**Kick-off memo: 7-inch FPV drone frame**

A regional grid operator is tendering for bare frames for the small quadcopters that its crews fly along power lines. The crews fit their own motors, electronics and cameras, and mend the craft in the field. The contract is for 300 frames a year over five years, with every piece also on order singly. Price weighs most in the award.

**What it must take**
- Four 2806.5 motors, up to 35.2 mm across, 18 N of thrust each, with M3 holes 16 or 19 mm between opposites. Propellers are 178 mm and need 5 mm clear of each other and the body, in plan; only the arms and whatever joins them may lie under the discs.
- A controller stack up to 24 mm high, on 20, 25.5 or 30.5 mm squares.
- A video transmitter of 32.5 x 30.5 x 14.5 mm and 40 g on a 25.5 mm M2 square, or others on the same three squares. Its antenna stem is 3 to 3.5 mm.
- A flight camera 20 mm wide, up to 20 g, with M2 side screws, and an action camera up to 160 g on the usual three-prong M5 mount.
- A 915 MHz T receiver antenna.
- A GPS module of 20 x 22 x 6 mm and 10 g. Its tilt is set by hand over at least 60° and survives a 30 N push.
- A battery up to 0.9 kg. Take-off mass is 1.5 kg; the heaviest pack and the action camera don't fly together.

**Targets**
- Frame with fittings and fasteners: 231 g.
- Case bay, propellers off: 320 x 320 x 70 mm.
- No propeller in the middle 80° of either camera's view, in plan.
- A motor rises 1.5 mm at most at full thrust.
- A damaged arm is changed with hex keys, electronics left in place.
- Outdoor use, 0 to 40 °C, damp grass and paving. On flat ground no screw touches.
- Price: 300 dollars a frame, tooling included over the contract.

We and our regular suppliers cover welding, casting, turning, sheet-metal work, milling, plastic and rubber moulding, foam conversion, and nylon and resin printing. None stocks carbon or glass laminate, and none prints soft elastomers.

---

Positions are in millimetres from the middle of the control stack: x to the right, y to the nose.

## What full throttle does to the frame

1. **Load cases.** Four motors give 72 N on 1.5 kg, so everything aboard feels 72 / 1.5 = 48 m/s². A 0.9 kg pack then presses on its support with 43 N, and each arm carries 18 N at its tip. The GPS mount must take a 30 N push. The 1.5 mm limit on motor rise makes stiffness, more than strength, the test for the arms.

## Keeping propellers out of the picture

2. **A rotor layout wider than it is long.** The motors stand 234 apart in front, 232 behind and 189 fore and aft, 300 on the diagonal. The closest propellers clear each other by 189 - 178 = 11, and the body by 6.5. A square of 189 has the same gap and is smaller, but its discs reach to 94.5 - 89 = 5.5 from the centre line, over a body about 20 wide on each side. With the front motors as far forward, it also leaves only 51° clear at the action camera's mount, where 80° is asked. The wide layout leaves 90° there and 110° at the flight camera's screws.

3. **One storey of electronics.** With the transmitter on top of the controllers, 24 + 14.5 = 38.5 must fit under the battery deck. That is 11.5 more than the 27 I provide, and brings the frame to 75 high in a 70 bay. The transmitter goes in a tail bay instead. The front arms sweep 16° forward and the rear ones 42° back, which leaves the middle free for the controllers' screws.

## Arms that come off one at a time

4. **Four separate arms between two plates.** A one-piece cross saves screws, but one bent arm scraps it and the electronics must come off. Each arm here is held by two M3 screws from below, which end in nuts pressed into the middle plate. Take out two screws and the arm slides out. The outer screw holds 18 x 103.5 / 25 = 75 N at a front arm and 18 x 138 / 36 = 69 N at a rear one.

5. **Aluminium 7075-T6, pocketed.** Carbon laminate would be lighter and survive harder crashes, but our suppliers have none. Phenolic sheet, at about 8 GPa, is too soft: a solid rear arm 13 x 6 would rise 18 x 102³ / (3 x 8,000 x 234) = 3.4 mm. In 7075 the same outline, pocketed from below, has about 134 mm⁴ halfway along its longest pocket and rises 18 x 102³ / (3 x 71,000 x 134) = 0.7 mm. The worst section, beside the outer screw, sees 18 x 98.5 x 3.2 / 164 = 35 MPa; the alloy yields near 500.

6. **One arm for left and right.** The root is a symmetric point, so the same piece fits both sides with its flat face up. That gives two arm part numbers to make and stock, not four.

7. **Plates and deck.** The bottom plate is 3 thick because everything stands on it. The middle plate and deck are 2. Eight bought standoffs, 35 long, set the deck's height. Between the middle posts the deck spans 106. As a simple beam with 43 N at mid-span it sees 43 x 106 / 4 = 1,140 N·mm on 11.2 mm³, or 102 MPa.

## Gripping other people's electronics

8. **Mould only what must stretch.** Five fittings grip by their own give: transmitter cage, GPS tray, two camera seats and arm guard. These are TPU, and since we can't print it they need moulds. The receiver fork, antenna seat and action camera base mainly carry, so they are printed in PA12 with no tooling. The moulds are estimated at 36,000 dollars, or 24 dollars on each of 1,500 frames.

9. **Flight camera.** Two upright plates stand 22 apart, with tabs in the bottom plate and deck. A soft seat in each has a 1 mm rim, which leaves 20 for the camera.

10. **Tail posts as a stack.** Fork, cage and antenna seat slide over the last two standoffs. The cage's soft sleeves are 0.6 longer than their room, so they take up the prints' scatter and the deck still lands on the standoffs. For other transmitters the cage is left off; collars on the fork then hold fork and seat, with 0.3 of end play.

11. **GPS tilt by friction.** The tray's two lugs straddle a 6 mm tongue, and an M2 screw with a lock nut squeezes them. Tray and module need 0.013 kg x 48 m/s² x 0.011 m = 0.007 N·m. The joint should hold about 0.05 N·m, an estimate to be tested. Stops on the antenna seat limit the travel to 75°.

12. **Soft feet.** The craft stands on its four arm guards, which lift the belly pad and the lowest screws 1.5 off the floor.

13. **Leads.** Motor leads run along the arms into the open sides. The transmitter's antenna lead leaves by the cage's open rear and enters the antenna tube through a slit. The GPS lead leaves through a window in the tray.

## How each piece is made at 300 a year

- Arms, plates, deck and camera plates: milled from sheet and anodised for damp. Stamping dies wouldn't pay. Inside corners get radii or reliefs for the cutter.
- Soft fittings: injection moulded TPU, with draft on the cage's flanks and room and in the guard's core.
- Fork, antenna seat and camera base: PA12 powder printing. The fork lies flat and the base on its side, so that layers run along their prongs; the seat stands, so that its sleeves come out round.
- Battery and belly pads: cut from 3 mm self-adhesive foam.
- Bought: standoffs, knurled nose spacer, press nuts, M5 insert, and stainless ISO metric screws and nuts.

## Putting it together

1. Press eight nuts into the middle plate. Lay the arms on the bottom plate, cover them, and drive eight screws from below. All M3 screws get threadlocker.
2. Screw on the standoffs.
3. Slide the fork and cage onto the tail posts, and bolt the cage's front ears.
4. Pin the GPS tray to the antenna seat, and slide the seat on.
5. Join the camera plates, with their seats, by the spacer, and stand them in their slots.
6. Bolt the action camera base, with its insert, to the loose deck. Lower the deck and screw it down.
7. Stick on the pads and push on the guards.

Controller screws are reached from below, through holes in the bottom plate.

## Check against the memo

- **Propeller clearance, 5 mm:** met by the frame, 6.5 at the tightest place in plan, beside the tail. Only its arms, with their guards and the plates' lobes, lie under the discs. Missed by a 915 MHz T antenna: its ends reach under them too, which the memo forbids. A fork that holds it upright between the discs in flight, clear of the floor, has still to be worked out. Half a wave is 300,000 / 915 / 2 = 164, too tall for the case bay, so it must also fold down level once the propellers are off.
- **View, 80°:** met, 90° and 110° clear of propellers. The camera plates reach 17.5 ahead of the flight camera's screws, so a short lens may see them; to be tested with each camera.
- **Case bay, 320 x 320 x 70:** met by the bare frame, 282 wide, 283 long with the tray at its longest setting, 63.5 high. Not shown with the video antenna in: its tube's mouth is 61 up, which leaves 9, so a taller antenna must be pulled up out of the tube's springy jaws for the case, its lead leaving by the slit.
- **Mass, 231 g:** missed. The estimate is 260 g, the price of aluminium instead of laminate. I know no cheap cure for the 29 g, so we must ask the operator whether 260 will do.
- **Motor rise, 1.5 mm:** to be tested. The rear arm gives 0.7 and its root adds some; about 0.9 is expected.
- **Battery, 0.9 kg:** met, 102 MPa in the deck against a yield near 500. The deck screws are countersunk, and their heads, under 1.9 high, sink into the 2 of the deck. Socket heads would stand as high as the pad, where a long pack touches them; a hard landing could punch them into a cell and start a fire.
- **Controller stack, 24 mm:** met, 27 free.
- **Motors, transmitters, cameras, antennas and GPS module:** seats provided for every size listed, the T antenna's to change as above; grip on the antenna stem and the module, and the printed base under a 160 g action camera, to be tested.
- **GPS tilt, 60°:** met, 75°. **30 N push:** met by the sum. With the tray pushed up against its upper stop, a neck 5 wide would see about 32 MPa, above the 29 I allow. Neck and tongue are 6 wide, for 32 x 5 / 6 = 27 MPa; the push is to be tested.
- **Arm change:** met, two screws at the root and the motor's own four, with hex keys. An arm will stay bent after a crash that laminate might survive.
- **Outdoor use:** anodising protects the aluminium, and the screws and loose nuts are stainless steel, as blackened ones may rust; the soft fittings' grip at 0 and 40 °C is to be tested.
- **Screws off flat ground:** met standing, by 1.5. Hard landings are to be tested.
- **Price, 300 dollars:** not costed; we need suppliers' quotes for every piece before we bid, for single orders too. The shared arms, three printed brackets, bought standoffs and die-free sheet parts serve it; the five moulds work against it.

## Not fit to fly yet: the T antenna

The model that follows doesn't have the upright, folding fork. That holds up its release, and so does the operator's answer on the mass.

design.py (build123d, millimetres) builds the pieces and their assembly, and ends with product, the parts list, where each made piece names the folder of its shop programs. Its other words: bodies: what moves as one, the first standing still; joins: how the copies of a body hold; joints: a tree, each at 0 in the pose drawn; holds_by: the pair that keeps a setting, or hand, or load; stops: copies that meet at the end of a range; order: each copy with the way it comes from, and how far; show: about six seconds of the product at work; carries: the load of its use; yearly: how many are made in a year; spec: the ratings, loads, sizes and flows of such a product; tools: tool points with their payload.

FILE: design.py
"""Frame kit of a 7-inch long-range FPV quadcopter. +Y is the nose, +X the craft's right, and the origin lies under the control stack."""

from collections import namedtuple
from math import cos, degrees, radians, sin, sqrt, tan

from build123d import *


# Materials
SHEET = "aluminium 7075-T6"
SOFT = "TPU"  # 95 Shore A, for the fittings that work by their stretch; the shop can't print it, so they are moulded
PRINTED = "PA12"

# Thicknesses and levels
pad_t = 3
bottom_t = 3
arm_t = 6
middle_t = 2
deck_t = 2
camera_plate_t = 2
standoff_d, standoff_l = 5, 35
belly_z = 1.5  # the craft stands on its four guards, with the belly pad and every screw this far off the floor
bottom_z = belly_z + pad_t
arm_z = bottom_z + bottom_t
middle_z = arm_z + arm_t
nut_z = middle_z + middle_t
deck_z = arm_z + standoff_l
deck_top = deck_z + deck_t

sides = (1, -1)  # right, left

# Holes and fits
m2_clear, m3_clear = 2.2, 3.2
m2_head_clear, m3_head_clear = 4.5, 6
corner_r = 0.9  # the least inside radius of the thin plates, but for the reliefs of the tab slots
arm_corner_r = 1.3  # the least inside radius of the arms
tab_play, tab_relief_r = 0.25, 0.65
sleeve_d, sleeve_bore = 8.2, standoff_d + 0.3
lead_in = 0.4
stretch = 0.2  # the soft fittings are this much tighter than what they hold: a side for the camera seats and the GPS tray, in all for the guards and the cage
draft = 1

# Rotor layout: motor centre, sweep from the beam, the two bolts measured inward from the motor,
# and the walls beside the pockets at the motor, the outer bolt and the inner bolt, which grow with the bending moment
Arm = namedtuple("Arm", "x y sweep bolts walls")
motor_diagonal = 300
front = Arm(117, 58.5, 16, (78.5, 103.5), (1.7, 3.2, 1.5))
rear_motor_x = 116
rear = Arm(rear_motor_x, front.y - sqrt(motor_diagonal**2 - (front.x + rear_motor_x) ** 2), -42, (102, 138), (1.7, 3.8, 1.5))

# Arms, from the motor centre outward
arm_w = 13
motor_pattern = (16, 19)  # M3 motor faces 16 x 16 and 19 x 19, between opposite holes
shaft_clear_d = 7.5
arm_tip = [(15.5, 6.5, 3), (21.5, 2, 1.5)]
motor_pad = [(-13, arm_w / 2, 10), (-8, 10.6, 1), (-3, 10, 1), (-1, 8.2, 1.5), (1.5, 8.2, 1.5), (3.2, 10, 1), (8, 10.6, 1), (11.5, 8, 3), *arm_tip]
tip_window = [(7.5, 0, arm_corner_r), (11.5, 3.2, arm_corner_r), (15.5, 2.4, arm_corner_r), (18, 0, arm_corner_r)]
root_gap, root_r = 0.2, 0.5  # between the left and right roots

# Lower plates
waist_x = 23.5
lobe_past_bolt, lobe_r = 5, 2.5
waist_r = (6, 10)  # at the front and rear arms
crotch_r = (30, 33)  # of the middle plate, between the front and between the rear arms
stack_squares = (20, 25.5, 30.5)  # flight controller and transmitter patterns: M2, M2, M3
turned_square_d = 3
tail_bay_y = -92.5  # its three patterns take other transmitters, with the cage left off
tail_vent_d, tail_vent_pitch = 5, 11
tail_slot_y, tail_slot_l, tail_slot_w = -78.5, 12, 4
nut_seat_d = 4.5
nose_y, tail_y = 83.5, -132
nose_posts, front_posts, rear_posts, tail_posts = (17.7, 79.5), (17.7, 43.5), (16, -62.5), (16, -128)
body_x = 18.5
nose_lobe = [(21.5, nose_y, 4), (21.5, 75, 3), (body_x, 72, 2)]
bottom_neck = [(body_x, 56, 2), (21, 53.5, 2)]
bottom_hip_x, bottom_fillet_r = 21, 8
bottom_tail = [(bottom_hip_x, -80, 3), (body_x, -83, 3), (body_x, -104, 2), (20, -107, 2), (20, tail_y, 4), (9, tail_y, 3), (5, -128, 3)]

# Deck
deck_side = [(body_x, 50, 2), (21.5, 47, 3), (21.5, 40, 3), (19, 37, 2), (19, -57, 2), (20, -59.5, 3), (20, -65.5, 3), (body_x, -68, 2)]
deck_tail = [(body_x, -104, 2), (20, -107, 2), (20, tail_y, 4), (12, tail_y, 3), (4, -122.5, 5)]
vent_y, vent_pitch, vent_count = 18, 10, 3
vent_x, vent_l, vent_point = 6, 4.5, 2.5
first_vent = [(0, 15.5), (vent_x, 13), (vent_x, 10), (0, 7.5)]
long_slot = [(5.5, -35.5), (9, -33.5), (9, 4.2), (5.5, 2.2)]
cranked_slot = [(6.5, -56), (6.5, -48.8), (9.3, -47), (9.3, -41.8), (3.7, -44.8), (3.7, -55)]
chevron = [(0, -73), (6.5, -77.3), (6.5, -85), (0, -81.3)]
tail_window = [(0, -85.5), (6.5, -89.5), (6.5, -96), (0, -100)]
lead_hole_d, lead_hole_y = 6.5, -108.5
tie_slot, tie_slot_l, tie_slot_w, tie_slot_angle = (10.5, -125.5), 4.5, 1.8, 55

# Pockets in the undersides, as right halves: those on the centre line, then those beside it
plate_skin, arm_skin, pocket_r = 0.7, 0.8, 1.3
bolt_land, nut_land, lobe_rim = 3.5, 4, 1.5  # solid round each arm bolt and press nut, and along the lobes' edges
arm_pocket_from = 12  # from the motor's centre
bottom_pockets = (
    [[(4.4, 29), (4.4, -37)], [(7, -90.7), (7, -126.3)]],
    [[(0.6, 82), (9.5, 82), (9.5, 74.2), (16.5, 74.2), (16.5, 65.3), (9.5, 65.3), (9.5, 58.7), (16, 58.7), (16, 48.5), (14.3, 46), (14.3, 31), (0.6, 31)],
     [(5.6, 29), (14, 29), (16, 26.3), (21.5, 26.3), (21.5, -34.5), (11.5, -34.5), (9.5, -37), (5.6, -37)],
     [(0.6, -39), (10, -39), (10, -45), (12.7, -48), (12.7, -66), (18.5, -66), (18.5, -73.5), (0.6, -73.5)],
     [(8.2, -89), (16, -89), (16, -100), (8.2, -100)],
     [(8.2, -114.5), (18, -114.5), (18, -124.5), (8.2, -124.5)]])
middle_pockets = (
    [[(7.5, 15), (7.5, 7.5), (15, 7.5), (15, -7.5), (7.5, -7.5), (7.5, -15)],
     [(13.5, 31.2), (13.5, 25.8), (21.5, 25.8), (21.5, 18.5), (4, 18.5), (3, 21)]],
    [[(0.6, -21), (3, -21), (4, -18.5), (21.5, -18.5), (21.5, -34), (9.3, -34), (9.3, -44.5), (0.6, -44.5)]])
deck_pockets = (
    [[(5.5, 82), (5.5, 75), (9.5, 75), (9.5, 59), (5.5, 59), (5.5, 53), (15.5, 53), (15.5, 47.5)], [(4.5, 6.3), (4.5, -43)],
     [(12.5, -64), (12.5, -72)]],
    [[(7, 45.5), (14.3, 45.5), (14.3, -58), (11, -61), (0.6, -61), (0.6, -57.3), (7.5, -57.3), (7.5, -49.5), (10.3, -47.5), (10.3, 5.5), (7, 5.5)],
     [(7.5, -73.2), (15.5, -73.2), (15.5, -122), (4.5, -122), (0.6, -119.5), (0.6, -113), (4.5, -113), (4.5, -100), (7.5, -97)]])

# Foam pads
pad_edge = [(11, 50), (13.5, 48), (13.5, 42), (18, 37.5), (18, -54), (12.5, -60), (12.5, -65), (17, -70.5), (17, -99.5), (14, -104), (11, -104), (6.5, -98.5), *tail_window[1::-1]]
pad_window = [(0, 47), (7, 44), (7, 10.7), (0, 7.7)]
pad_r = 0.6
belly_x, belly_front, belly_rear, belly_corner = 23, 39, -46, 4
belly_notch_w = 7
belly_hole_d = 6.5  # round the screws' heads

# Camera plates, as (y, z)
camera_plate_x = 11  # inner face
tab_l, tab_proud = 3.5, 0.7
upper_tabs = (64, 77.5)
lower_tabs = (62, 77.5)
camera_nose = [(94, bottom_z, 1), (102.5, 14, 1), (102.5, 22.5, 1), (94, 39.5, 1), (88, deck_top, 1)]
camera_back = [(47.5, deck_z, 0.5), (47.5, 38, 1), (63, 27.5, 1), (61, 18, 1), (53.8, 13, 1), (56, arm_z, 0.5)]
camera_windows = [[(53.5, 39.5), (64.5, 32.3), (66.3, 39.5)], [(66.2, 20.5), (70.5, 39.5), (78.5, 39.5), (75.5, 26)]]
seat_window = [(80, 29.8), (91.7, 29.8), (95.7, 23.2), (84, 23.2)]
spacer_at = (95, 11.8)
camera_bay = 20  # 20 mm FPV camera, M2 side screws
camera_axis = (85, 26.5)
seat_rim, seat_lead_in = 1, 0.5
seat_recess_l, seat_recess_w, seat_recess_depth = 9.5, 4, 0.6

# Action camera base: GoPro three-prong standard
mount_y = 67
mount_screw_x, mount_screw_span = 8.3, 22
foot_w, foot_l, foot_t, foot_ear_r, foot_blend_r = 20.4, 20, 3.5, 2.6, 1.5
prong_r, prong_root_l, prong_eye_h, prong_bore = 7, 15, 12, 5.2
prong_t, prong_gap, prongs_w = 3, 3.2, 19
prong_edge = 0.6
thumb_screw_d, insert_d, insert_l, insert_sunk = 5, 6, 4, 0.3  # M5 insert in the right prong, for the camera's M5 x 18 thumb screw

# Arm guards, in the arm's coordinates
guard_sole_t, guard_lip_h, guard_crown_h = 5.4, 3.3, 2.3
guard_heel = [(-10, 2.2, 1.5), (-2.7, 2.7, 5), (0, 7.2, 4), (3.2, 10.5, 1), (8.2, 10.9, 1)]
guard_keel = [(11.5, 8, 3), (15.5, 5.6, 3), (19.5, 1.5, 1.5)]  # the toe at the bottom
guard_ankle = [(11.5, 8.8, 3), (16.5, 7.9, 3), (23.8, 2, 2)]  # at the sole's top
guard_toe = [(11.5, 9, 3), (16.5, 8.3, 3), (24.6, 2.2, 2)]  # at its widest
guard_crown = [(11.5, 8.6, 3), (16.5, 7.8, 3), (22.4, 1.8, 2)]  # at the top of the lip
motor_room_d = 37  # round a 2806.5 motor, 35.2 across at most
hood_lead_in, hood_lead_angle = 1, 30
guard_foot, guard_foot_taper = [(7.5, 2.5), (11.5, 4.8), (17, 1.8)], 30
guard_core, guard_core_depth = [(4.5, 1), (10.5, 2.8), (12, 5.8), (18.5, 1.3)], 4  # leaves the foot a springy floor
guard_spigot_h, guard_spigot_bore, guard_play = 0.8, 5, 0.1
guard_screw_seat = 2.4  # left under each motor screw's head

# Transmitter cage
cage_h, cage_roof_t, cage_sill_h = 18.5, 2, 3.5
cage_front, cage_rear, cage_rake = -82.5, -121, 2
unit_w, unit_l, unit_h, unit_y = 32.5, 30.5, 14.5, -99.5  # DJI O3 air unit, screwed down by a 25.5 pattern of its own
cage_rib_x, cage_rib_t, cage_rib_l, cage_rib_squeeze = 13, 1.4, 4.5, 0.3  # four ribs under the roof press the unit onto the plate
cage_sleeve_squeeze = 0.3  # at each end: the soft sleeves press the fork down and the antenna seat up, whatever the prints' scatter
cage_mouth_w = 22
cage_rear_mouth = [(cage_mouth_w / 2, -117), (14.5, -119), (14.5, tail_y)]
cage_window = [(body_x + 1, -111.5), (15, -106), (15, -93), (body_x + 1, -88.5)]
cage_rear_notch = [(8, -113, 5)]
cage_front_notch = [(7.5, -86.5, 2), (cage_mouth_w / 2, cage_front + cage_rake)]
cage_hatch_y, cage_hatch_w, cage_hatch_l, cage_hatch_r = -100.5, 18, 15, 3.5
cage_ear_t, cage_ear_w = 2, 6.4
cage_screw = (stack_squares[2] / 2, tail_bay_y + stack_squares[2] / 2)

# Receiver antenna fork
fork_h, fork_ring_d = 6, 9
fork_collar_d, fork_collar_play = 7, 0.3  # inside the cage's sleeves, up to the antenna seat: they keep fork and seat in place when the cage is left off
fork_end_y, fork_end_r = -155.8, 2.4
fork_eye_y, fork_eye_d = -152.7, 3
fork_tip_w, fork_root_w = 5.6, 7.5
fork_slot_x, fork_slot_y, fork_slot_l, fork_slot_w = 17.4, -141, 14, 2.8
fork_lead_d = 2.4
fork_bar_y, fork_bar_w, fork_bar_h = -123.3, 3.6, 2

# Antenna seat
seat_z = arm_z + cage_h
seat_h = deck_z - seat_z
seat_apex_y, seat_post_d = -138, 7
seat_bridge = [(0, -135, 8), (14, -126.5), (16.5, -130.5), (2.5, -142, 3)]
seat_gap_z, seat_gap_h = 7, 4.5
tube_d, tube_bore, tube_slit = 7.8, 3.6, 1.5
tube_split, tube_split_l = 0.7, 17  # down the front: it makes the tube two springy jaws
tube_grip, tube_rib_w, tube_rib = 2.6, 1.6, (0.3, 2, 3, 5)  # a ramped rib in each jaw, below the mouth, grips stems of 3 to 3.5
tube_lean, tube_l, tube_foot_y = 20, 18.3, -139.2
tube_root = 5.5
tube_blend = [(0, -tube_root), (15, -tube_root), (15, -4.5), (3.8, 0.5, 5), (3.8, 10), (0, 10)]  # radius and height, about the tube's axis

# GPS tray and its pivot
pivot_y, pivot_z = -155.7, 25.9
neck_h, neck_heel = 6, 8  # the heel is the tray's lower stop
tongue_w, lug_t, lug_r = 6, 2.2, 3
pivot_play = 0.1  # each side, until the screw draws the lugs in
tray_w, tray_l, tray_h = 23.4, 26, 9
module_w, module_l, module_depth = 20, 22, 7.5  # GPS module 20 x 22 x 6: the soft walls grip it, and a thumb on the floor pushes it out
tray_tilt = 54
tray_back, tray_top = lug_r + 0.4, 4.5  # from the pivot to the tray's back and to its upper wall
tray_window_w, tray_window_h, tray_window_lip = 10, 5, 1.7
tray_raise, tray_lower = 45, 30  # its travel each way

# Bought standoffs and nose spacer
thread_d, tap_drill_d = 3, 2.5
standoff_thread_l, standoff_drill_l = 8, 11
spacer_l = 2 * camera_plate_x
knurl_land, knurl_teeth, knurl_depth, knurl_angle = 1.5, 10, 0.25, 30
end_chamfer, thread_chamfer = 0.3, 0.15

# Bought fasteners: head diameter, head height, key and socket depth; nut flats and height; the M2 lock nut's collar
BUTTON_HEAD = (5.7, 1.65, 2, 1.1)
COUNTERSUNK_HEAD = (6.72, 1.86, 2, 1.1)  # a 90° cone, drawn to its sharp edge
button_rim_h, button_top_d = 0.25, 2.6
SOCKET_HEADS = {2: (3.8, 2, 1.5, 1.1), 3: (5.5, 3, 2.5, 1.65)}
NUTS = {2: (4, 1.6), 3: (5.5, 2.4)}
lock_collar_d, lock_collar_h = 3.8, 0.6
press_nut_d, press_nut_h, press_nut_shank_d, press_nut_shank_l = 6.6, 1.8, nut_seat_d + 0.04, 1.8  # the shank's knurl, which bites deeper, is drawn plain


def on_arm(arm, along, across=0):
    """The place of a point of the right arm, given from its motor centre."""
    a = radians(arm.sweep)
    return arm.x + along * cos(a) - across * sin(a), arm.y + along * sin(a) + across * cos(a)


def arm_edge_at(arm, side, x):
    """Where the front (side 1) or rear (side -1) edge of the right arm crosses x."""
    a = radians(arm.sweep)
    return x, arm.y + (x - arm.x) * tan(a) + side * arm_w / 2 / cos(a)


def pairs(*points):
    """Each point and its twin on the left side."""
    return [(side * x, y) for x, y in points for side in sides]


def square(side, y=0):
    return pairs((side / 2, y + side / 2), (side / 2, y - side / 2))


def about_y(half):
    """The corners of an outline that is symmetric about the Y axis, from its right half."""
    return [*half, *[(-x, *rest) for x, *rest in reversed(half) if x]]


def about_x(half):
    return [*half, *[(x, -y, *rest) for x, y, *rest in reversed(half) if y]]


def outline(corners, radius=0):
    """A face through corners (x, y) or (x, y, radius)."""
    if sum(a[0] * b[1] - b[0] * a[1] for a, b in zip(corners, corners[1:] + corners[:1])) < 0:
        corners = corners[::-1]
    with BuildSketch(mode=Mode.PRIVATE) as sketch:
        with BuildLine():
            FilletPolyline(*[corner[:2] for corner in corners], radius=[(*corner, radius)[2] for corner in corners], close=True)
        make_face()
    return sketch.sketch


def holes(d, places):
    with BuildSketch(mode=Mode.PRIVATE) as sketch:
        with Locations(*places):
            Circle(d / 2)
    return sketch.sketch


def openings(corners, radius):
    """An opening and its twin on the left side."""
    return [outline([(side * x, y) for x, y in corners], radius) for side in sides]


def pockets(central, beside):
    """Each pocket's corners, from the right halves."""
    return [*map(about_y, central), *[[(side * x, y) for x, y in corners] for corners in beside for side in sides]]


def lobe_pockets(land):
    """A plate's pocket between the two bolts of each right arm."""
    half = arm_w / 2 - lobe_rim
    return [[on_arm(arm, *corner) for corner in about_x([(-arm.bolts[0] - land, half), (land - arm.bolts[1], half)])] for arm in (front, rear)]


def root_tip(arm):
    return (root_gap / 2 - arm.x) / cos(radians(arm.sweep))


def arm_pockets(arm):
    """In the shank, between the bolts, and in the root."""
    (outer, inner), (at_motor, at_outer, at_inner) = arm.bolts, [arm_w / 2 - wall for wall in arm.walls]
    end, point = root_tip(arm) + arm.walls[2] / cos(radians(arm.sweep)), at_inner * tan(radians(abs(arm.sweep)))
    return [about_x(half) for half in ([(-arm_pocket_from, at_motor), (bolt_land - outer, at_outer)], [(-outer - bolt_land, at_outer), (bolt_land - inner, at_inner)],
                                       [(-inner - bolt_land, at_inner), (end + point, at_inner), (end, 0)])]


def pocket_faces(corner_lists):
    return [outline(corners, pocket_r) for corners in corner_lists]


def tab_slots(tabs):
    """Slots for the camera plates' tabs, with each corner relieved for the cutter."""
    w, l = camera_plate_t + tab_play, tab_l + tab_play
    with BuildSketch(mode=Mode.PRIVATE) as sketch:
        with Locations(*pairs(*[(camera_plate_x + camera_plate_t / 2, y) for y in tabs])):
            Rectangle(w, l)
            with GridLocations(w - tab_relief_r, l - tab_relief_r, 2, 2):
                Circle(tab_relief_r)
    return sketch.sketch


def sleeve_mouths(part, bore=sleeve_bore):
    """The lower rims of the bores that slide over the tail posts."""
    return part.edges().filter_by(GeomType.CIRCLE).filter_by(lambda edge: abs(2 * edge.radius - bore) < 0.01).group_by(Axis.Z)[0]


def lobes():
    """The right edge that the two lower plates share: front lobe, waist and rear lobe."""
    tip = lambda arm: [(*on_arm(arm, lobe_past_bolt - arm.bolts[0], side * arm_w / 2), lobe_r) for side in sides]
    return [*tip(front), (*arm_edge_at(front, -1, waist_x), waist_r[0]), (*arm_edge_at(rear, 1, waist_x), waist_r[1]), *tip(rear)]


posts = pairs(nose_posts, front_posts, rear_posts, tail_posts)
arm_bolts = pairs(*[on_arm(arm, -bolt) for arm in (front, rear) for bolt in arm.bolts])
half_diagonal = stack_squares[1] / sqrt(2)
turned_square = [(half_diagonal, 0), (-half_diagonal, 0), (0, half_diagonal), (0, -half_diagonal)]
mount_screws = pairs((mount_screw_x, mount_y + mount_screw_span / 2), (mount_screw_x, mount_y - mount_screw_span / 2))
bottom_plate_pockets = pockets(bottom_pockets[0], [*bottom_pockets[1], *lobe_pockets(bolt_land)])
middle_plate_pockets = pockets(middle_pockets[0], [*middle_pockets[1], *lobe_pockets(nut_land)])
deck_plate_pockets = pockets(*deck_pockets)
motor_slot_r, motor_slot_travel = sum(motor_pattern) / 4, (motor_pattern[1] - motor_pattern[0]) / 2


def make_arm(arm):
    """The motor's centre is the origin, and X points outward. The root is pointed, so that one piece serves both sides; a flank of it ends just short of its twin, which backs it in a crash."""
    root = [(root_tip(arm), 0, root_r), (root_tip(arm) + arm_w / 2 * tan(radians(abs(arm.sweep))), arm_w / 2, root_r)]
    with BuildPart() as part:
        with BuildSketch():
            add(outline(about_x([*root, *motor_pad])))
            Circle(shaft_clear_d / 2, mode=Mode.SUBTRACT)
            with PolarLocations(motor_slot_r, 4, 45):
                SlotCenterToCenter(motor_slot_travel, m3_clear, mode=Mode.SUBTRACT)
            add(outline(about_x(tip_window)), mode=Mode.SUBTRACT)
            add(holes(m3_clear, [(-bolt, 0) for bolt in arm.bolts]), mode=Mode.SUBTRACT)
        extrude(amount=arm_t)
        with BuildSketch():
            add(pocket_faces(arm_pockets(arm)))
        extrude(amount=arm_t - arm_skin, mode=Mode.SUBTRACT)
    return part.part


def make_front_arm():
    return make_arm(front)


def make_rear_arm():
    return make_arm(rear)


def make_bottom_plate():
    edge = [*nose_lobe, *bottom_neck, (*arm_edge_at(front, 1, bottom_hip_x), bottom_fillet_r), *lobes(), (*arm_edge_at(rear, -1, bottom_hip_x), bottom_fillet_r), *bottom_tail]
    with BuildPart() as plate:
        with BuildSketch():
            add(outline(about_y(edge)))
            add(holes(m3_clear, [*posts, *arm_bolts, *square(stack_squares[2], tail_bay_y)]), mode=Mode.SUBTRACT)
            add(holes(m2_clear, [*square(stack_squares[0], tail_bay_y), *square(stack_squares[1], tail_bay_y), *square(stack_squares[1], unit_y)]), mode=Mode.SUBTRACT)
            add(holes(tail_vent_d, [(0, tail_bay_y + side * tail_vent_pitch / 2) for side in sides]), mode=Mode.SUBTRACT)
            with Locations((0, tail_slot_y)):
                SlotOverall(tail_slot_l, tail_slot_w, mode=Mode.SUBTRACT)
            add(holes(m3_head_clear, square(stack_squares[2])), mode=Mode.SUBTRACT)  # pass the stack screws' heads
            add(holes(m2_head_clear, [*square(stack_squares[0]), *turned_square]), mode=Mode.SUBTRACT)
            add(tab_slots(lower_tabs), mode=Mode.SUBTRACT)
        extrude(amount=bottom_t)
        with BuildSketch():
            add(pocket_faces(bottom_plate_pockets))
        extrude(amount=bottom_t - plate_skin, mode=Mode.SUBTRACT)
    return plate.part


def make_middle_plate():
    edge = [(*arm_edge_at(front, 1, 0), crotch_r[0]), *lobes(), (*arm_edge_at(rear, -1, 0), crotch_r[1])]
    with BuildPart() as plate:
        with BuildSketch():
            add(outline(about_y(edge)))
            add(holes(nut_seat_d, arm_bolts), mode=Mode.SUBTRACT)
            add(holes(m2_clear, square(stack_squares[0])), mode=Mode.SUBTRACT)
            add(holes(turned_square_d, turned_square), mode=Mode.SUBTRACT)
            add(holes(m3_clear, square(stack_squares[2])), mode=Mode.SUBTRACT)
        extrude(amount=middle_t)
        with BuildSketch():
            add(pocket_faces(middle_plate_pockets))
        extrude(amount=middle_t - plate_skin, mode=Mode.SUBTRACT)
    return plate.part


def make_deck():
    vent = [(0, vent_l + vent_point), (vent_x, vent_l), (vent_x, 0), (0, vent_point)]
    with BuildPart() as deck:
        with BuildSketch():
            add(outline(about_y([*nose_lobe, *deck_side, *deck_tail])))
            with Locations(*[(0, vent_y + k * vent_pitch) for k in range(vent_count)]):
                add(outline(about_y(vent), corner_r), mode=Mode.SUBTRACT)
            for window in (first_vent, chevron, tail_window):
                add(outline(about_y(window), corner_r), mode=Mode.SUBTRACT)
            add([*openings(long_slot, corner_r), *openings(cranked_slot, corner_r)], mode=Mode.SUBTRACT)
            add(tab_slots(upper_tabs), mode=Mode.SUBTRACT)

            add(holes(m2_clear, mount_screws), mode=Mode.SUBTRACT)
            add(holes(lead_hole_d, [(0, lead_hole_y)]), mode=Mode.SUBTRACT)
            with Locations(*[Location(at, -side * tie_slot_angle) for side, at in zip(sides, pairs(tie_slot))]):
                SlotOverall(tie_slot_l, tie_slot_w, mode=Mode.SUBTRACT)
        extrude(amount=deck_t)
        with BuildSketch():
            add(pocket_faces(deck_plate_pockets))
        extrude(amount=deck_t - plate_skin, mode=Mode.SUBTRACT)
        with Locations(*[(x, y, deck_t) for x, y in posts]):  # the screws' heads lie flush, clear of the battery
            CounterSinkHole(m3_clear / 2, COUNTERSUNK_HEAD[0] / 2, counter_sink_angle=90)
    return deck.part


def make_camera_plate():
    """Drawn flat: X runs toward the nose and Y upward."""
    shoulder = nose_y + tab_play
    with BuildPart() as plate:
        with BuildSketch():
            add(outline([(shoulder, arm_z), (shoulder, bottom_z, lead_in), *camera_nose, (shoulder, deck_top, lead_in), (shoulder, deck_z), *camera_back]))
            with Locations(*[(y, deck_z) for y in upper_tabs]):
                add(outline(about_y([(tab_l / 2, 0), (tab_l / 2, deck_t + tab_proud, lead_in)])))
            with Locations(*[(y, arm_z) for y in lower_tabs]):
                add(outline(about_y([(tab_l / 2, 0), (tab_l / 2, -bottom_t, lead_in)])))
            for tabs, z in ((upper_tabs, deck_z), (lower_tabs, arm_z)):  # cutter reliefs at the roots
                roots = [y + side * (tab_l / 2 + corner_r) for y in tabs for side in sides] + [shoulder - corner_r]
                add(holes(2 * corner_r, [(y, z) for y in roots]), mode=Mode.SUBTRACT)
            add([outline(window, corner_r) for window in (*camera_windows, seat_window)], mode=Mode.SUBTRACT)
            add(holes(m3_clear, [spacer_at]), mode=Mode.SUBTRACT)
        extrude(amount=camera_plate_t)
    return plate.part


def make_battery_pad():
    with BuildPart() as pad:
        with BuildSketch():
            add(outline(about_y(pad_edge), pad_r))
            add([outline(about_y(window), pad_r) for window in (pad_window, chevron)], mode=Mode.SUBTRACT)
            add([*openings(long_slot, pad_r), *openings(cranked_slot, pad_r)], mode=Mode.SUBTRACT)
        extrude(amount=pad_t)
    return pad.part


def make_belly_pad():
    notch_x = half_diagonal - belly_notch_w / 2
    edge = [(belly_x - belly_corner, belly_front), (belly_x, belly_front - belly_corner), (belly_x, belly_notch_w / 2), (notch_x, belly_notch_w / 2),
            (notch_x, -belly_notch_w / 2), (belly_x, -belly_notch_w / 2), (belly_x, belly_rear + belly_corner), (belly_x - belly_corner, belly_rear)]
    with BuildPart() as pad:
        with BuildSketch():
            add(outline(about_y(edge), pad_r))
            add(holes(belly_hole_d, [*square(stack_squares[2]), *pairs(*[on_arm(arm, -arm.bolts[1]) for arm in (front, rear)])]), mode=Mode.SUBTRACT)
            add(holes(m2_head_clear, [*square(stack_squares[0]), *turned_square[2:]]), mode=Mode.SUBTRACT)
        extrude(amount=pad_t)
    return pad.part


def make_post(length, drill_l):
    """A round bar with an M3 thread in each end."""
    mouth, core = thread_d / 2 + thread_chamfer, tap_drill_d / 2
    bore = [(0, 0), (mouth, 0), (thread_d / 2, thread_chamfer), (thread_d / 2, standoff_thread_l), (core, standoff_thread_l), (core, drill_l), (0, drill_l + core / tan(radians(59)))]
    with BuildPart() as post:
        Cylinder(standoff_d / 2, length, align=(Align.CENTER, Align.CENTER, Align.MIN))
        chamfer(post.edges().filter_by(GeomType.CIRCLE), end_chamfer)
        for end in (Plane.XZ, Plane((0, 0, length), x_dir=(1, 0, 0), z_dir=(0, 1, 0))):
            with BuildSketch(end):
                add(outline(bore))
            revolve(axis=Axis.Z, mode=Mode.SUBTRACT)
    return post.part


def make_standoff():
    return make_post(standoff_l, standoff_drill_l)


def make_nose_spacer():
    """Drilled through, with a diamond knurl between two plain lands."""
    r, length = standoff_d / 2, spacer_l - 2 * knurl_land
    with BuildPart() as spacer:
        add(make_post(spacer_l, spacer_l / 2 + 1))
        with BuildSketch(Plane.XY.offset(knurl_land), mode=Mode.PRIVATE) as grooves:
            with PolarLocations(r, knurl_teeth):
                add(outline(about_x([(-knurl_depth, 0), (knurl_depth / 2, 1.5 * knurl_depth)])))
        for hand in sides:
            twist = hand * degrees(length * tan(radians(knurl_angle)) / r)
            add([Solid.extrude_linear_with_rotation(groove, (0, 0, knurl_land), (0, 0, length), twist) for groove in grooves.faces()], mode=Mode.SUBTRACT)
    return spacer.part


def make_camera_seat(side):
    """Drawn flat like its plate, with the plate's inner face at z = 0 and the plug toward that side. The plug is squeezed into its window, and the camera holds both rims against the plates."""
    window = outline(seat_window, corner_r)
    with BuildPart() as seat:
        with BuildSketch():
            add(window)
            offset(amount=stretch)
        extrude(amount=side * camera_plate_t)
        chamfer(seat.edges().group_by(Axis.Z, reverse=side < 0)[-1], seat_lead_in)
        with BuildSketch():
            add(window)
            offset(amount=seat_rim)
        extrude(amount=-side * (camera_plate_x - camera_bay / 2))
        with BuildSketch(Plane.XY.offset(side * camera_plate_t)):
            with Locations((camera_axis[0] + (seat_recess_l - seat_recess_w) / 2, camera_axis[1])):
                SlotOverall(seat_recess_l, seat_recess_w)
        extrude(amount=-side * seat_recess_depth, mode=Mode.SUBTRACT)
        with Locations(camera_axis):
            Hole(m2_clear / 2)
    return seat.part


def make_right_camera_seat():
    return make_camera_seat(1)


def make_left_camera_seat():
    return make_camera_seat(-1)


def make_action_camera_base():
    screws = [(x, y - mount_y) for x, y in mount_screws]
    with BuildPart() as base:
        with BuildSketch(Plane.YZ):
            with Locations((0, prong_eye_h)):
                Circle(prong_r)
            add(outline(about_y([(prong_r, prong_eye_h), (prong_root_l / 2, foot_t), (prong_root_l / 2, 0)])))
        extrude(amount=prongs_w / 2, both=True)
        chamfer([edge for face in base.faces().filter_by(Axis.X) for edge in face.edges() if edge.center().Z > foot_t], prong_edge)
        with Locations(*[(side * (prong_t + prong_gap) / 2, 0, 0) for side in sides]):
            Box(prong_gap, 2 * prong_root_l, 2 * (prong_eye_h + prong_r + 1), mode=Mode.SUBTRACT)
        with BuildSketch() as foot:
            Rectangle(foot_w, foot_l)
            add(holes(2 * foot_ear_r, screws))
            fillet(foot.vertices().filter_by(lambda v: abs(abs(v.Y) - foot_l / 2) < 0.01), foot_blend_r)
            add(holes(m2_clear, screws), mode=Mode.SUBTRACT)
        extrude(amount=foot_t)
        with Locations(Location((prongs_w / 2, 0, prong_eye_h), (0, 90, 0))):
            CounterBoreHole(prong_bore / 2, insert_d / 2, insert_sunk + insert_l)
    return base.part


def make_arm_guard():
    """The sole's top, which bears on the arm, lies at z = 0. Hood and sole pinch the arm's tip, the spigot snaps into its centre hole, and the two outer motor screws clamp the sole."""
    reach, top, jaw = guard_toe[-1][0], arm_t + guard_lip_h, arm_t - stretch
    spigot_r, room_r = shaft_clear_d / 2 - guard_play, motor_room_d / 2
    with BuildPart() as guard:
        for z, toe in ((-guard_sole_t, guard_keel), (0, guard_ankle), (top - guard_crown_h, guard_toe), (top, guard_crown)):
            with BuildSketch(Plane.XY.offset(z)):
                add(outline(about_x([*guard_heel, *toe])))
        loft(ruled=True)
        Cylinder(room_r, top, align=(Align.CENTER, Align.CENTER, Align.MIN), mode=Mode.SUBTRACT)
        with BuildPart(mode=Mode.SUBTRACT):  # pocket for the arm's tip, with a lead-in under the hood
            extrude(outline(about_x(motor_pad[-4:])), top)
            with BuildSketch(Plane.XZ):
                add(outline([(0, 0), (reach, 0), (reach, jaw), (room_r + hood_lead_in, jaw), (0, jaw + (room_r + hood_lead_in) * tan(radians(hood_lead_angle)))]))
            revolve(axis=Axis.Z, mode=Mode.INTERSECT)
        with BuildSketch(Plane.XY.offset(-guard_sole_t)):  # the foot
            add(outline(about_x(guard_foot)))
        extrude(amount=guard_sole_t - arm_z, taper=guard_foot_taper)
        with BuildSketch():
            add(outline(about_x(guard_core)))
        extrude(amount=-guard_core_depth, taper=draft, mode=Mode.SUBTRACT)
        Cylinder(spigot_r, guard_spigot_h, align=(Align.CENTER, Align.CENTER, Align.MIN))
        with BuildSketch(Plane.XZ):  # the spigot's ramp
            add(outline([(-shaft_clear_d / 2, 0), (0, guard_spigot_h), (-shaft_clear_d / 2, guard_spigot_h)]))
        extrude(amount=spigot_r, both=True, mode=Mode.SUBTRACT)
        Hole(guard_spigot_bore / 2)
        for width, z in ((m3_clear, 0), (m3_head_clear, -guard_screw_seat)):  # the two outer motor screws
            with BuildSketch(Plane.XY.offset(z)):
                with PolarLocations(motor_slot_r, 2, -45, 180):
                    SlotCenterToCenter(motor_slot_travel, width)
            extrude(amount=-arm_z, mode=Mode.SUBTRACT)
    return guard.part


def cage_hollow():
    """The unit's room with its ribs, and the front and rear mouths: all that is open from below."""
    roof_z, room_l = cage_h - cage_roof_t, unit_l - stretch
    with BuildPart() as hollow:
        with BuildSketch():
            with Locations((0, unit_y)):
                Rectangle(unit_w - stretch, room_l)
            add(outline(about_y([(cage_mouth_w / 2, cage_front + 2 * cage_rake), *cage_rear_mouth])))
        extrude(amount=roof_z, taper=draft / 2)
        with BuildSketch(Plane.XY.offset(unit_h - cage_rib_squeeze)):
            with Locations((0, unit_y)):
                with GridLocations(2 * cage_rib_x, room_l - cage_rib_l, 2, 2):
                    Rectangle(cage_rib_t, cage_rib_l)
        extrude(amount=cage_h - unit_h, taper=-draft, mode=Mode.SUBTRACT)
    return hollow.part


def make_transmitter_cage():
    post_y, web_x, bore = tail_posts[1], cage_rear_mouth[-1][0], fork_collar_d - stretch
    with BuildPart() as cage:
        with BuildSketch(Plane.YZ):
            add(outline([(cage_rear, 0), (cage_front + cage_rake, 0), (cage_front + cage_rake, cage_ear_t), (cage_front, cage_h), (post_y, cage_h), (post_y, fork_h), (cage_rear, fork_h)]))
        extrude(amount=body_x, both=True)
        with BuildSketch(Plane.XZ):  # draft on the flanks
            add(outline(about_y([(body_x, 0), (body_x - cage_h * tan(radians(draft / 2)), cage_h)])))
        extrude(amount=-tail_y, mode=Mode.INTERSECT)
        add(cage_hollow(), mode=Mode.SUBTRACT)
        with BuildSketch(Plane.XY.offset(cage_sill_h)):  # side windows, open to the top
            add(openings(cage_window, 0))
        extrude(amount=cage_h, taper=-draft, mode=Mode.SUBTRACT)
        with BuildSketch(Plane.XY.offset(cage_h)):  # roof openings
            add([outline(about_y([*cage_rear_notch, (web_x, cage_rear), (web_x, tail_y)])), outline(about_y(cage_front_notch))])
            with Locations((0, cage_hatch_y)):
                RectangleRounded(cage_hatch_w, cage_hatch_l, cage_hatch_r)
        extrude(amount=-cage_roof_t, mode=Mode.SUBTRACT)
        with BuildSketch(Plane.XY.offset(fork_h - cage_sleeve_squeeze)):  # sleeves, which grip the fork's collars
            add(holes(fork_ring_d, pairs(tail_posts)))
        extrude(amount=cage_h - fork_h + 2 * cage_sleeve_squeeze)
        extrude(holes(bore, pairs(tail_posts)), deck_z, mode=Mode.SUBTRACT)
        chamfer(sleeve_mouths(cage, bore), lead_in)
        with BuildSketch():  # front ears
            with Locations(*pairs((cage_screw[0], (cage_screw[1] + cage_front + cage_rake) / 2))):
                SlotCenterToCenter(cage_screw[1] - cage_front - cage_rake, cage_ear_w, rotation=90)
            add(holes(m3_clear, pairs(cage_screw)), mode=Mode.SUBTRACT)
        extrude(amount=cage_ear_t)
    return cage.part


def make_receiver_fork():
    post_x, post_y = tail_posts
    outer = post_x + fork_ring_d / 2
    with BuildPart() as fork:
        with BuildSketch():
            add(holes(fork_ring_d, pairs(tail_posts)))
            add(openings([(outer, post_y), (outer, fork_end_y), (outer - fork_tip_w, fork_end_y), (outer - fork_root_w, post_y)], 0))
        extrude(amount=fork_h)
        fillet(fork.edges().filter_by(Axis.X).group_by(Axis.Y)[0], fork_end_r)
        with Locations((0, fork_bar_y)):
            Box(2 * post_x, fork_bar_w, fork_bar_h, align=(Align.CENTER, Align.CENTER, Align.MIN))
        with Locations(*[(x, y, 0) for x, y in pairs(tail_posts)]):
            Cylinder(fork_collar_d / 2, cage_h - fork_collar_play, align=(Align.CENTER, Align.CENTER, Align.MIN))
            Hole(sleeve_bore / 2)
        chamfer(sleeve_mouths(fork), lead_in)
        with BuildSketch():  # the antenna's lead comes up through these slots
            with Locations(*pairs((fork_slot_x, fork_slot_y))):
                SlotOverall(fork_slot_l, fork_slot_w, rotation=90)
        extrude(amount=fork_h, mode=Mode.SUBTRACT)
        with BuildSketch(Plane.XZ.offset(-fork_slot_y)):
            add(holes(fork_lead_d, pairs((fork_slot_x, fork_h / 2))))
        extrude(amount=fork_slot_y - fork_end_y, mode=Mode.SUBTRACT)
        with BuildSketch(Plane.YZ):  # eyes for a 915 MHz T antenna
            add(holes(fork_eye_d, [(fork_eye_y, fork_h / 2)]))
        extrude(amount=outer, both=True, mode=Mode.SUBTRACT)
    return fork.part


def make_antenna_seat():
    pivot = (pivot_y, pivot_z - seat_z)
    tube = Plane((0, tube_foot_y, seat_h), x_dir=(1, 0, 0), z_dir=(0, -sin(radians(tube_lean)), cos(radians(tube_lean))))
    bridge = outline(about_y(seat_bridge))

    def on_tray(tilt, along, out):
        a = radians(tilt)
        return pivot[0] + along * cos(a) - out * sin(a), pivot[1] + along * sin(a) + out * cos(a)

    raised, lowered = tray_tilt - tray_raise, tray_tilt + tray_lower
    upper_z = seat_gap_z + seat_gap_h
    with BuildPart() as seat:
        with BuildSketch(Plane(tube.origin, x_dir=tube.x_dir, z_dir=-tube.y_dir)):  # the blend at the tube's foot
            add(outline(tube_blend))
        revolve(axis=Axis(tube.origin, tube.z_dir))
        with BuildSketch(Plane.XY.offset(upper_z)) as upper:
            add(bridge)
        extrude(amount=tube_l, mode=Mode.INTERSECT)
        extrude(upper.sketch, seat_h - upper_z)
        extrude(bridge, seat_gap_z)
        with BuildSketch():
            add([holes(sleeve_d, pairs(tail_posts)), holes(seat_post_d, [(0, seat_apex_y)])])
        extrude(amount=seat_h)
        with BuildSketch(tube.offset(-tube_root)):
            Circle(tube_d / 2)
        extrude(amount=tube_root + tube_l)
        with BuildSketch(Plane.YZ):  # neck and tongue, with a stop for each end of the tray's travel
            add(outline([(seat_apex_y, 0), (seat_apex_y, neck_h), on_tray(raised, tray_top, tray_back), on_tray(raised, 0, lug_r - pivot_play), on_tray(lowered, 0, lug_r - pivot_play),
                         on_tray(lowered, -neck_heel, tray_back), on_tray(lowered, -neck_heel, lug_r / 2), on_tray(lowered, -lug_r, -lug_r)]))
            with Locations(pivot):
                Circle(lug_r)
                Circle(m2_clear / 2, mode=Mode.SUBTRACT)
        extrude(amount=tongue_w / 2, both=True)
        with BuildSketch(tube.offset(tube_l)):  # the antenna's lead goes in through the slit, and its stem from above
            Circle(tube_bore / 2)
            Rectangle(tube_slit, tube_d, align=(Align.CENTER, Align.MAX))
        extrude(amount=-tube_l - tube_root - seat_gap_h, mode=Mode.SUBTRACT)
        with BuildSketch(tube.offset(tube_l)):
            Rectangle(tube_split, tube_d, align=(Align.CENTER, Align.MIN))
        extrude(amount=-tube_split_l, mode=Mode.SUBTRACT)
        with BuildSketch(Plane(tube.origin, x_dir=tube.x_dir, z_dir=-tube.y_dir)):
            add(openings([(across / 2, tube_l - down) for across, down in zip((tube_bore, tube_grip, tube_grip, tube_bore), tube_rib)], 0))
        extrude(amount=tube_rib_w / 2, both=True)
        with Locations((0, seat_apex_y, seat_gap_z)):  # way out for its lead
            Box(tube_bore, seat_post_d, seat_gap_h, align=(Align.CENTER, Align.MIN, Align.MIN), mode=Mode.SUBTRACT)
        extrude(holes(sleeve_bore, pairs(tail_posts)), deck_z, mode=Mode.SUBTRACT)
        chamfer(sleeve_mouths(seat), lead_in)
    return seat.part


def make_gps_tray():
    """Drawn level about its pivot, opening upward, with the upper wall toward +Y."""
    middle, rim = tray_top - tray_l / 2, tray_back + tray_h
    with BuildPart() as tray:
        with Locations((0, middle, tray_back)):
            Box(tray_w, tray_l, tray_h, align=(Align.CENTER, Align.CENTER, Align.MIN))
        with Locations((0, middle, rim)):
            Box(module_w - 2 * stretch, module_l - 2 * stretch, 2 * module_depth, mode=Mode.SUBTRACT)
        chamfer(tray.faces().sort_by(Axis.Z)[-1].inner_wires()[0].edges(), lead_in)
        with Locations((0, tray_top, rim - tray_window_lip)):  # for the module's plug
            Box(tray_window_w, tray_l / 2, tray_window_h, align=(Align.CENTER, Align.CENTER, Align.MAX), mode=Mode.SUBTRACT)
        for side in sides:
            with BuildSketch(Plane.YZ.offset(side * (tongue_w / 2 + pivot_play))):
                Circle(lug_r)
                add(outline(about_y([(lug_r, 0), (tray_top, tray_back)])))
                Circle(m2_clear / 2, mode=Mode.SUBTRACT)
            extrude(amount=side * lug_t)
    return tray.part


def make_socket_screw(d, length):
    head_d, head_h, key, socket = SOCKET_HEADS[d]
    with BuildPart() as screw:
        Cylinder(head_d / 2, head_h, align=(Align.CENTER, Align.CENTER, Align.MIN))
        Cylinder(d / 2, length, align=(Align.CENTER, Align.CENTER, Align.MAX))
        rims = screw.edges().filter_by(GeomType.CIRCLE).sort_by(Axis.Z)
        chamfer([rims[0], rims[-1]], d / 10)
        with BuildSketch(Plane.XY.offset(head_h)):
            RegularPolygon(key / 2, 6, major_radius=False)
        extrude(amount=-socket, mode=Mode.SUBTRACT)
    return screw.part


def make_button_screw(length):
    head_d, head_h, key, socket = BUTTON_HEAD
    with BuildPart() as screw:
        with BuildSketch(Plane.XZ):
            with BuildLine():
                Polyline((button_top_d / 2, head_h), (0, head_h), (0, -length), (thread_d / 2 - end_chamfer, -length), (thread_d / 2, end_chamfer - length), (thread_d / 2, 0), (head_d / 2, 0), (head_d / 2, button_rim_h))
                RadiusArc((head_d / 2, button_rim_h), (button_top_d / 2, head_h), -head_d / 2)
            make_face()
        revolve(axis=Axis.Z)
        with BuildSketch(Plane.XY.offset(head_h)):
            RegularPolygon(key / 2, 6, major_radius=False)
        extrude(amount=-socket, mode=Mode.SUBTRACT)
    return screw.part


def make_countersunk_screw(length):
    """The head's flat top lies at z = 0, and the length counts from there."""
    head_d, head_h, key, socket = COUNTERSUNK_HEAD
    with BuildPart() as screw:
        with BuildSketch(Plane.XZ):
            add(outline([(0, 0), (head_d / 2, 0), (thread_d / 2, -head_h), (thread_d / 2, end_chamfer - length), (thread_d / 2 - end_chamfer, -length), (0, -length)]))
        revolve(axis=Axis.Z)
        with BuildSketch():
            RegularPolygon(key / 2, 6, major_radius=False)
        extrude(amount=-socket, mode=Mode.SUBTRACT)
    return screw.part


def make_insert():
    with BuildPart() as insert:
        Cylinder(insert_d / 2, insert_l, align=(Align.CENTER, Align.CENTER, Align.MAX))
        Hole(thumb_screw_d / 2)
    return insert.part


def make_nut(d):
    flats, height = NUTS[d]
    with BuildPart() as nut:
        with BuildSketch():
            RegularPolygon(flats / 2, 6, major_radius=False, rotation=30)
            Circle(d / 2, mode=Mode.SUBTRACT)
        extrude(amount=height)
    return nut.part


def make_lock_nut(d):
    with BuildPart() as nut:
        add(make_nut(d))
        with BuildSketch(Plane.XY.offset(NUTS[d][1])):
            Circle(lock_collar_d / 2)
        extrude(amount=lock_collar_h)
        chamfer(nut.edges().sort_by(Axis.Z)[-1], end_chamfer)
        Hole(d / 2)
    return nut.part


def make_press_nut():
    with BuildPart() as nut:
        Cylinder(press_nut_d / 2, press_nut_h, align=(Align.CENTER, Align.CENTER, Align.MIN))
        Cylinder(press_nut_shank_d / 2, press_nut_shank_l, align=(Align.CENTER, Align.CENTER, Align.MAX))
        rims = nut.edges().filter_by(GeomType.CIRCLE).sort_by(Axis.Z)
        chamfer([rims[0], rims[-1]], end_chamfer)
        Hole(thread_d / 2)
    return nut.part


def arm_place(arm, side):
    return Location((side * arm.x, arm.y, arm_z), (0, 0, arm.sweep if side > 0 else 180 - arm.sweep))


def upright(x):
    """Stands a flat piece on the plane x, with its thickness toward +X."""
    return Plane.YZ.offset(x).location


def from_below(x, y, z):
    return Location((x, y, z), (180, 0, 0))


def from_side(side, x, y, z):
    return Location((side * x, y, z), (0, side * 90, 0))

lug_x = tongue_w / 2 + pivot_play + lug_t

if __name__ == "__main__":
    front_arm, rear_arm, guard, camera_plate = make_front_arm(), make_rear_arm(), make_arm_guard(), make_camera_plate()
    standoff, press_nut, m2_nut, m3_nut = make_standoff(), make_press_nut(), make_lock_nut(2), make_nut(3)
    m3x8, m2x10, button_m3x12, button_m3x8 = make_socket_screw(3, 8), make_socket_screw(2, 10), make_button_screw(12), make_button_screw(8)
    countersunk_m3x8 = make_countersunk_screw(8)
    assembly = Compound(children=[
        Location((0, 0, bottom_z)) * make_bottom_plate(),  # Bottom plate-1
        *[arm_place(front, side) * front_arm for side in sides],  # Front arm
        *[arm_place(rear, side) * rear_arm for side in sides],  # Rear arm
        Location((0, 0, middle_z)) * make_middle_plate(),  # Middle plate-1
        *[Location((x, y, nut_z)) * press_nut for x, y in arm_bolts],  # Press nut
        *[from_below(x, y, bottom_z) * button_m3x12 for x, y in arm_bolts],  # Arm screw
        *[Location((x, y, arm_z)) * standoff for x, y in posts],  # Standoff
        *[from_below(x, y, bottom_z) * m3x8 for x, y in pairs(nose_posts, tail_posts)],  # Standoff screw
        *[from_below(x, y, bottom_z) * button_m3x8 for x, y in pairs(front_posts, rear_posts)],  # Belly screw
        Location((0, 0, arm_z)) * make_receiver_fork(),  # Receiver fork-1
        Location((0, 0, arm_z)) * make_transmitter_cage(),  # Transmitter cage-1
        *[Location((x, y, arm_z + cage_ear_t)) * m3x8 for x, y in pairs(cage_screw)],  # Cage screw
        *[from_below(x, y, bottom_z) * m3_nut for x, y in pairs(cage_screw)],  # Cage nut
        Location((0, 0, seat_z)) * make_antenna_seat(),  # Antenna seat-1
        Location((0, pivot_y, pivot_z), (tray_tilt, 0, 0)) * make_gps_tray(),  # GPS tray-1
        from_side(1, lug_x, pivot_y, pivot_z) * make_socket_screw(2, 14),  # Pivot screw-1
        from_side(-1, lug_x, pivot_y, pivot_z) * m2_nut,  # Pivot nut-1
        *[upright(x) * camera_plate for x in (camera_plate_x, -camera_plate_x - camera_plate_t)],  # Camera plate
        upright(camera_plate_x) * make_right_camera_seat(),  # Right camera seat-1
        upright(-camera_plate_x) * make_left_camera_seat(),  # Left camera seat-1
        from_side(1, -camera_plate_x, *spacer_at) * make_nose_spacer(),  # Nose spacer-1
        *[from_side(side, camera_plate_x + camera_plate_t, *spacer_at) * m3x8 for side in sides],  # Nose screw
        Location((0, 0, deck_z)) * make_deck(),  # Deck-1
        Location((0, mount_y, deck_top)) * make_action_camera_base(),  # Action camera base-1
        from_side(1, prongs_w / 2 - insert_sunk, mount_y, deck_top + prong_eye_h) * make_insert(),  # Camera insert-1
        *[Location((x, y, deck_top + foot_t)) * m2x10 for x, y in mount_screws],  # Base screw
        *[from_below(x, y, deck_z) * m2_nut for x, y in mount_screws],  # Base nut
        *[Location((x, y, deck_top)) * countersunk_m3x8 for x, y in posts],  # Deck screw
        Location((0, 0, deck_top)) * make_battery_pad(),  # Battery pad-1
        Location((0, 0, belly_z)) * make_belly_pad(),  # Belly pad-1
        *[arm_place(arm, side) * guard for arm in (front, rear) for side in sides],  # Arm guard
    ])


def made(material, finish, *names):
    return {name: {"folder": name.lower().replace(" ", "_"), "material": material, "finish": finish} for name in names}


def bought(part, *names):
    return {name: {"bought": part, "finish": "stainless steel"} for name in names}


def post(part, finish, length, grams):
    ends = [{"male": False, "d": thread_d, "pitch": 0.5, "from": [0, 0, z], "to": [0, 0, z + way * standoff_thread_l]} for z, way in ((0, 1), (length, -1))]
    return {"bought": part, "material": "aluminium 6061-T6", "finish": finish, "grams": grams, "threads": ends}


def copies(name, count):
    return [f"{name}-{k + 1}" for k in range(count)]


def put(names, way, travel):
    return {"put": names, "from": list(way), "travel": travel}


UP, DOWN, RIGHT, LEFT, BACK = (0, 0, 1), (0, 0, -1), (1, 0, 0), (-1, 0, 0), (0, -1, 0)
arm_names = [*copies("Front arm", 2), *copies("Rear arm", 2)]
arm_ways = [(side * cos(radians(arm.sweep)), sin(radians(arm.sweep)), 0) for arm in (front, rear) for side in sides]
motor_seats = [[side * arm.x, arm.y, middle_z] for arm in (front, rear) for side in sides]
guard_names = copies("Arm guard", 4)
motor_thrust, finger_force = 18, 30  # in N; a 2806.5 motor with a 7 x 4 propeller
battery_kg, action_camera_kg, take_off_kg = 0.9, 0.16, 1.5

# The kit is sold without motors, boards, cameras or leads, so it has no drives, supply rails or cables, and only the GPS tray moves.
product = {
    "name": "7-inch FPV drone frame",
    "yearly": 300,
    "pieces": {
        **made(SHEET, "#55555f anodised", "Front arm", "Rear arm"),
        **made(SHEET, "#3c3c45 anodised", "Bottom plate", "Middle plate", "Deck", "Camera plate"),
        **made(SOFT, "#2c2d38 plastic", "Transmitter cage", "GPS tray", "Right camera seat", "Left camera seat", "Arm guard"),
        **made(PRINTED, "#2c2d38 plastic", "Receiver fork", "Antenna seat", "Action camera base"),
        **made("foam", "black rubber", "Battery pad", "Belly pad"),
        "Standoff": post("round aluminium standoff M3 x 35, 5 across, female both ends", "#d8261e anodised", standoff_l, 1.5),
        "Nose spacer": post("knurled aluminium standoff M3 x 22, 5 across, female both ends", "#26262c anodised", spacer_l, 0.7),
        "Camera insert": {"bought": "INSERT M5x4", "finish": "#26262c brass"},
        "Press nut": {"bought": "knurled press nut M3", "material": "steel", "finish": "zinc steel", "grams": 0.5,
                      "threads": [{"male": False, "d": 3, "pitch": 0.5, "from": [0, 0, press_nut_h], "to": [0, 0, -press_nut_shank_l]}]},
        **bought("ISO7380 M3x12", "Arm screw"),  # button heads stay within the belly pad's thickness
        **bought("ISO7380 M3x8", "Belly screw"),
        **bought("ISO4762 M3x8", "Standoff screw", "Cage screw", "Nose screw"),
        **bought("ISO10642 M3x8", "Deck screw"),  # countersunk, to lie flush under the battery
        **bought("ISO4762 M2x10", "Base screw"),  # the M2 screws pass well through their lock nuts' nylon
        **bought("ISO4762 M2x14", "Pivot screw"),
        **bought("ISO4032 M3", "Cage nut"),
        **bought("ISO10511 M2", "Base nut", "Pivot nut"),
    },
    "bodies": {"frame": ["Bottom plate-1"], "tray": ["GPS tray-1", "Pivot screw-1", "Pivot nut-1"]},
    "joins": [
        *[[nut, "Middle plate-1", "press"] for nut in copies("Press nut", len(arm_bolts))],
        ["Right camera seat-1", "Camera plate-1", "press"],
        ["Left camera seat-1", "Camera plate-2", "press"],
        ["Camera insert-1", "Action camera base-1", "press"],
        ["Battery pad-1", "Deck-1", "glue"],  # both pads are self-adhesive
        ["Belly pad-1", "Bottom plate-1", "glue"],
        *[[guard, arm, "snap"] for guard, arm in zip(guard_names, arm_names)],
    ],
    "joints": [{"name": "GPS tilt", "type": "hinge", "on": "frame", "moves": "tray", "at": [0, pivot_y, pivot_z], "axis": [1, 0, 0],
                "range": [-tray_raise, tray_lower], "holds_by": ["GPS tray-1", "Antenna seat-1"]}],
    "stops": [{"joint": "GPS tilt", "at": end, "between": ["GPS tray-1", "Antenna seat-1"]} for end in (-tray_raise, tray_lower)],
    "order": [  # every M3 screw goes in with medium threadlocker
        {"put": ["Bottom plate-1"]},
        *[put([arm], UP, 15) for arm in arm_names],
        {"group": "middle", "steps": [{"put": ["Middle plate-1"]}, put(copies("Press nut", len(arm_bolts)), UP, 10)]},
        put(["@middle"], UP, 15),
        put(copies("Arm screw", len(arm_bolts)), DOWN, 20),
        put(copies("Standoff", len(posts)), UP, 20),
        put([*copies("Standoff screw", 4), *copies("Belly screw", 4)], DOWN, 15),
        put(["Receiver fork-1"], UP, 45),
        put(["Transmitter cage-1"], UP, 45),
        put(copies("Cage screw", 2), UP, 45),
        put(copies("Cage nut", 2), DOWN, 10),
        {"group": "tail", "steps": [{"put": ["Antenna seat-1"]}, put(["GPS tray-1"], BACK, 20), put(["Pivot screw-1"], RIGHT, 20), put(["Pivot nut-1"], LEFT, 15)]},
        put(["@tail"], UP, 30),
        {"group": "left cheek", "steps": [{"put": ["Camera plate-2"]}, put(["Left camera seat-1"], RIGHT, 10)]},
        {"group": "nose", "steps": [{"put": ["Camera plate-1"]}, put(["Right camera seat-1"], LEFT, 10), put(["Nose spacer-1"], LEFT, 10), put(["Nose screw-1"], RIGHT, 15),
                                    put(["@left cheek"], LEFT, 10), put(["Nose screw-2"], LEFT, 15)]},
        put(["@nose"], UP, 50),
        {"group": "mount", "steps": [{"put": ["Action camera base-1"]}, put(["Camera insert-1"], RIGHT, 10)]},
        {"group": "deck", "steps": [{"put": ["Deck-1"]}, put(["@mount"], UP, 10), put(copies("Base screw", 4), UP, 25), put(copies("Base nut", 4), DOWN, 10)]},
        put(["@deck"], UP, 30),
        put(copies("Deck screw", len(posts)), UP, 25),
        put(["Battery pad-1"], UP, 25),
        put(["Belly pad-1"], DOWN, 10),
        *[put([guard], way, 40) for guard, way in zip(guard_names, arm_ways)],
    ],
    "show": [{"move": {"GPS tilt": -tray_raise}, "seconds": 2}, {"move": {"GPS tilt": tray_lower}, "seconds": 2.5}, {"move": {"GPS tilt": 0}, "seconds": 1.5}],
    "tools": [{"on": "Action camera base-1", "at": [0, mount_y, deck_top + prong_eye_h], "payload_kg": action_camera_kg}],
    "carries": [{"on": ["Battery pad-1"], "newtons": round(9.81 * battery_kg)}],
    "spec": {
        "grams": 231,
        "loads": [
            *[{"on": arm, "newtons": motor_thrust, "way": list(UP), "at": seat} for arm, seat in zip(arm_names, motor_seats)],
            {"on": "Deck-1", "newtons": round(4 * motor_thrust * battery_kg / take_off_kg), "way": list(DOWN), "at": [0, 0, deck_top]},  # the battery at full throttle
            {"joint": "GPS tilt", "newtons": finger_force},
        ],
        "mates": [["Middle plate-1", "holes 30.5"], ["Middle plate-1", "holes 20"], ["Bottom plate-1", "holes 25.5"]],
    },
}
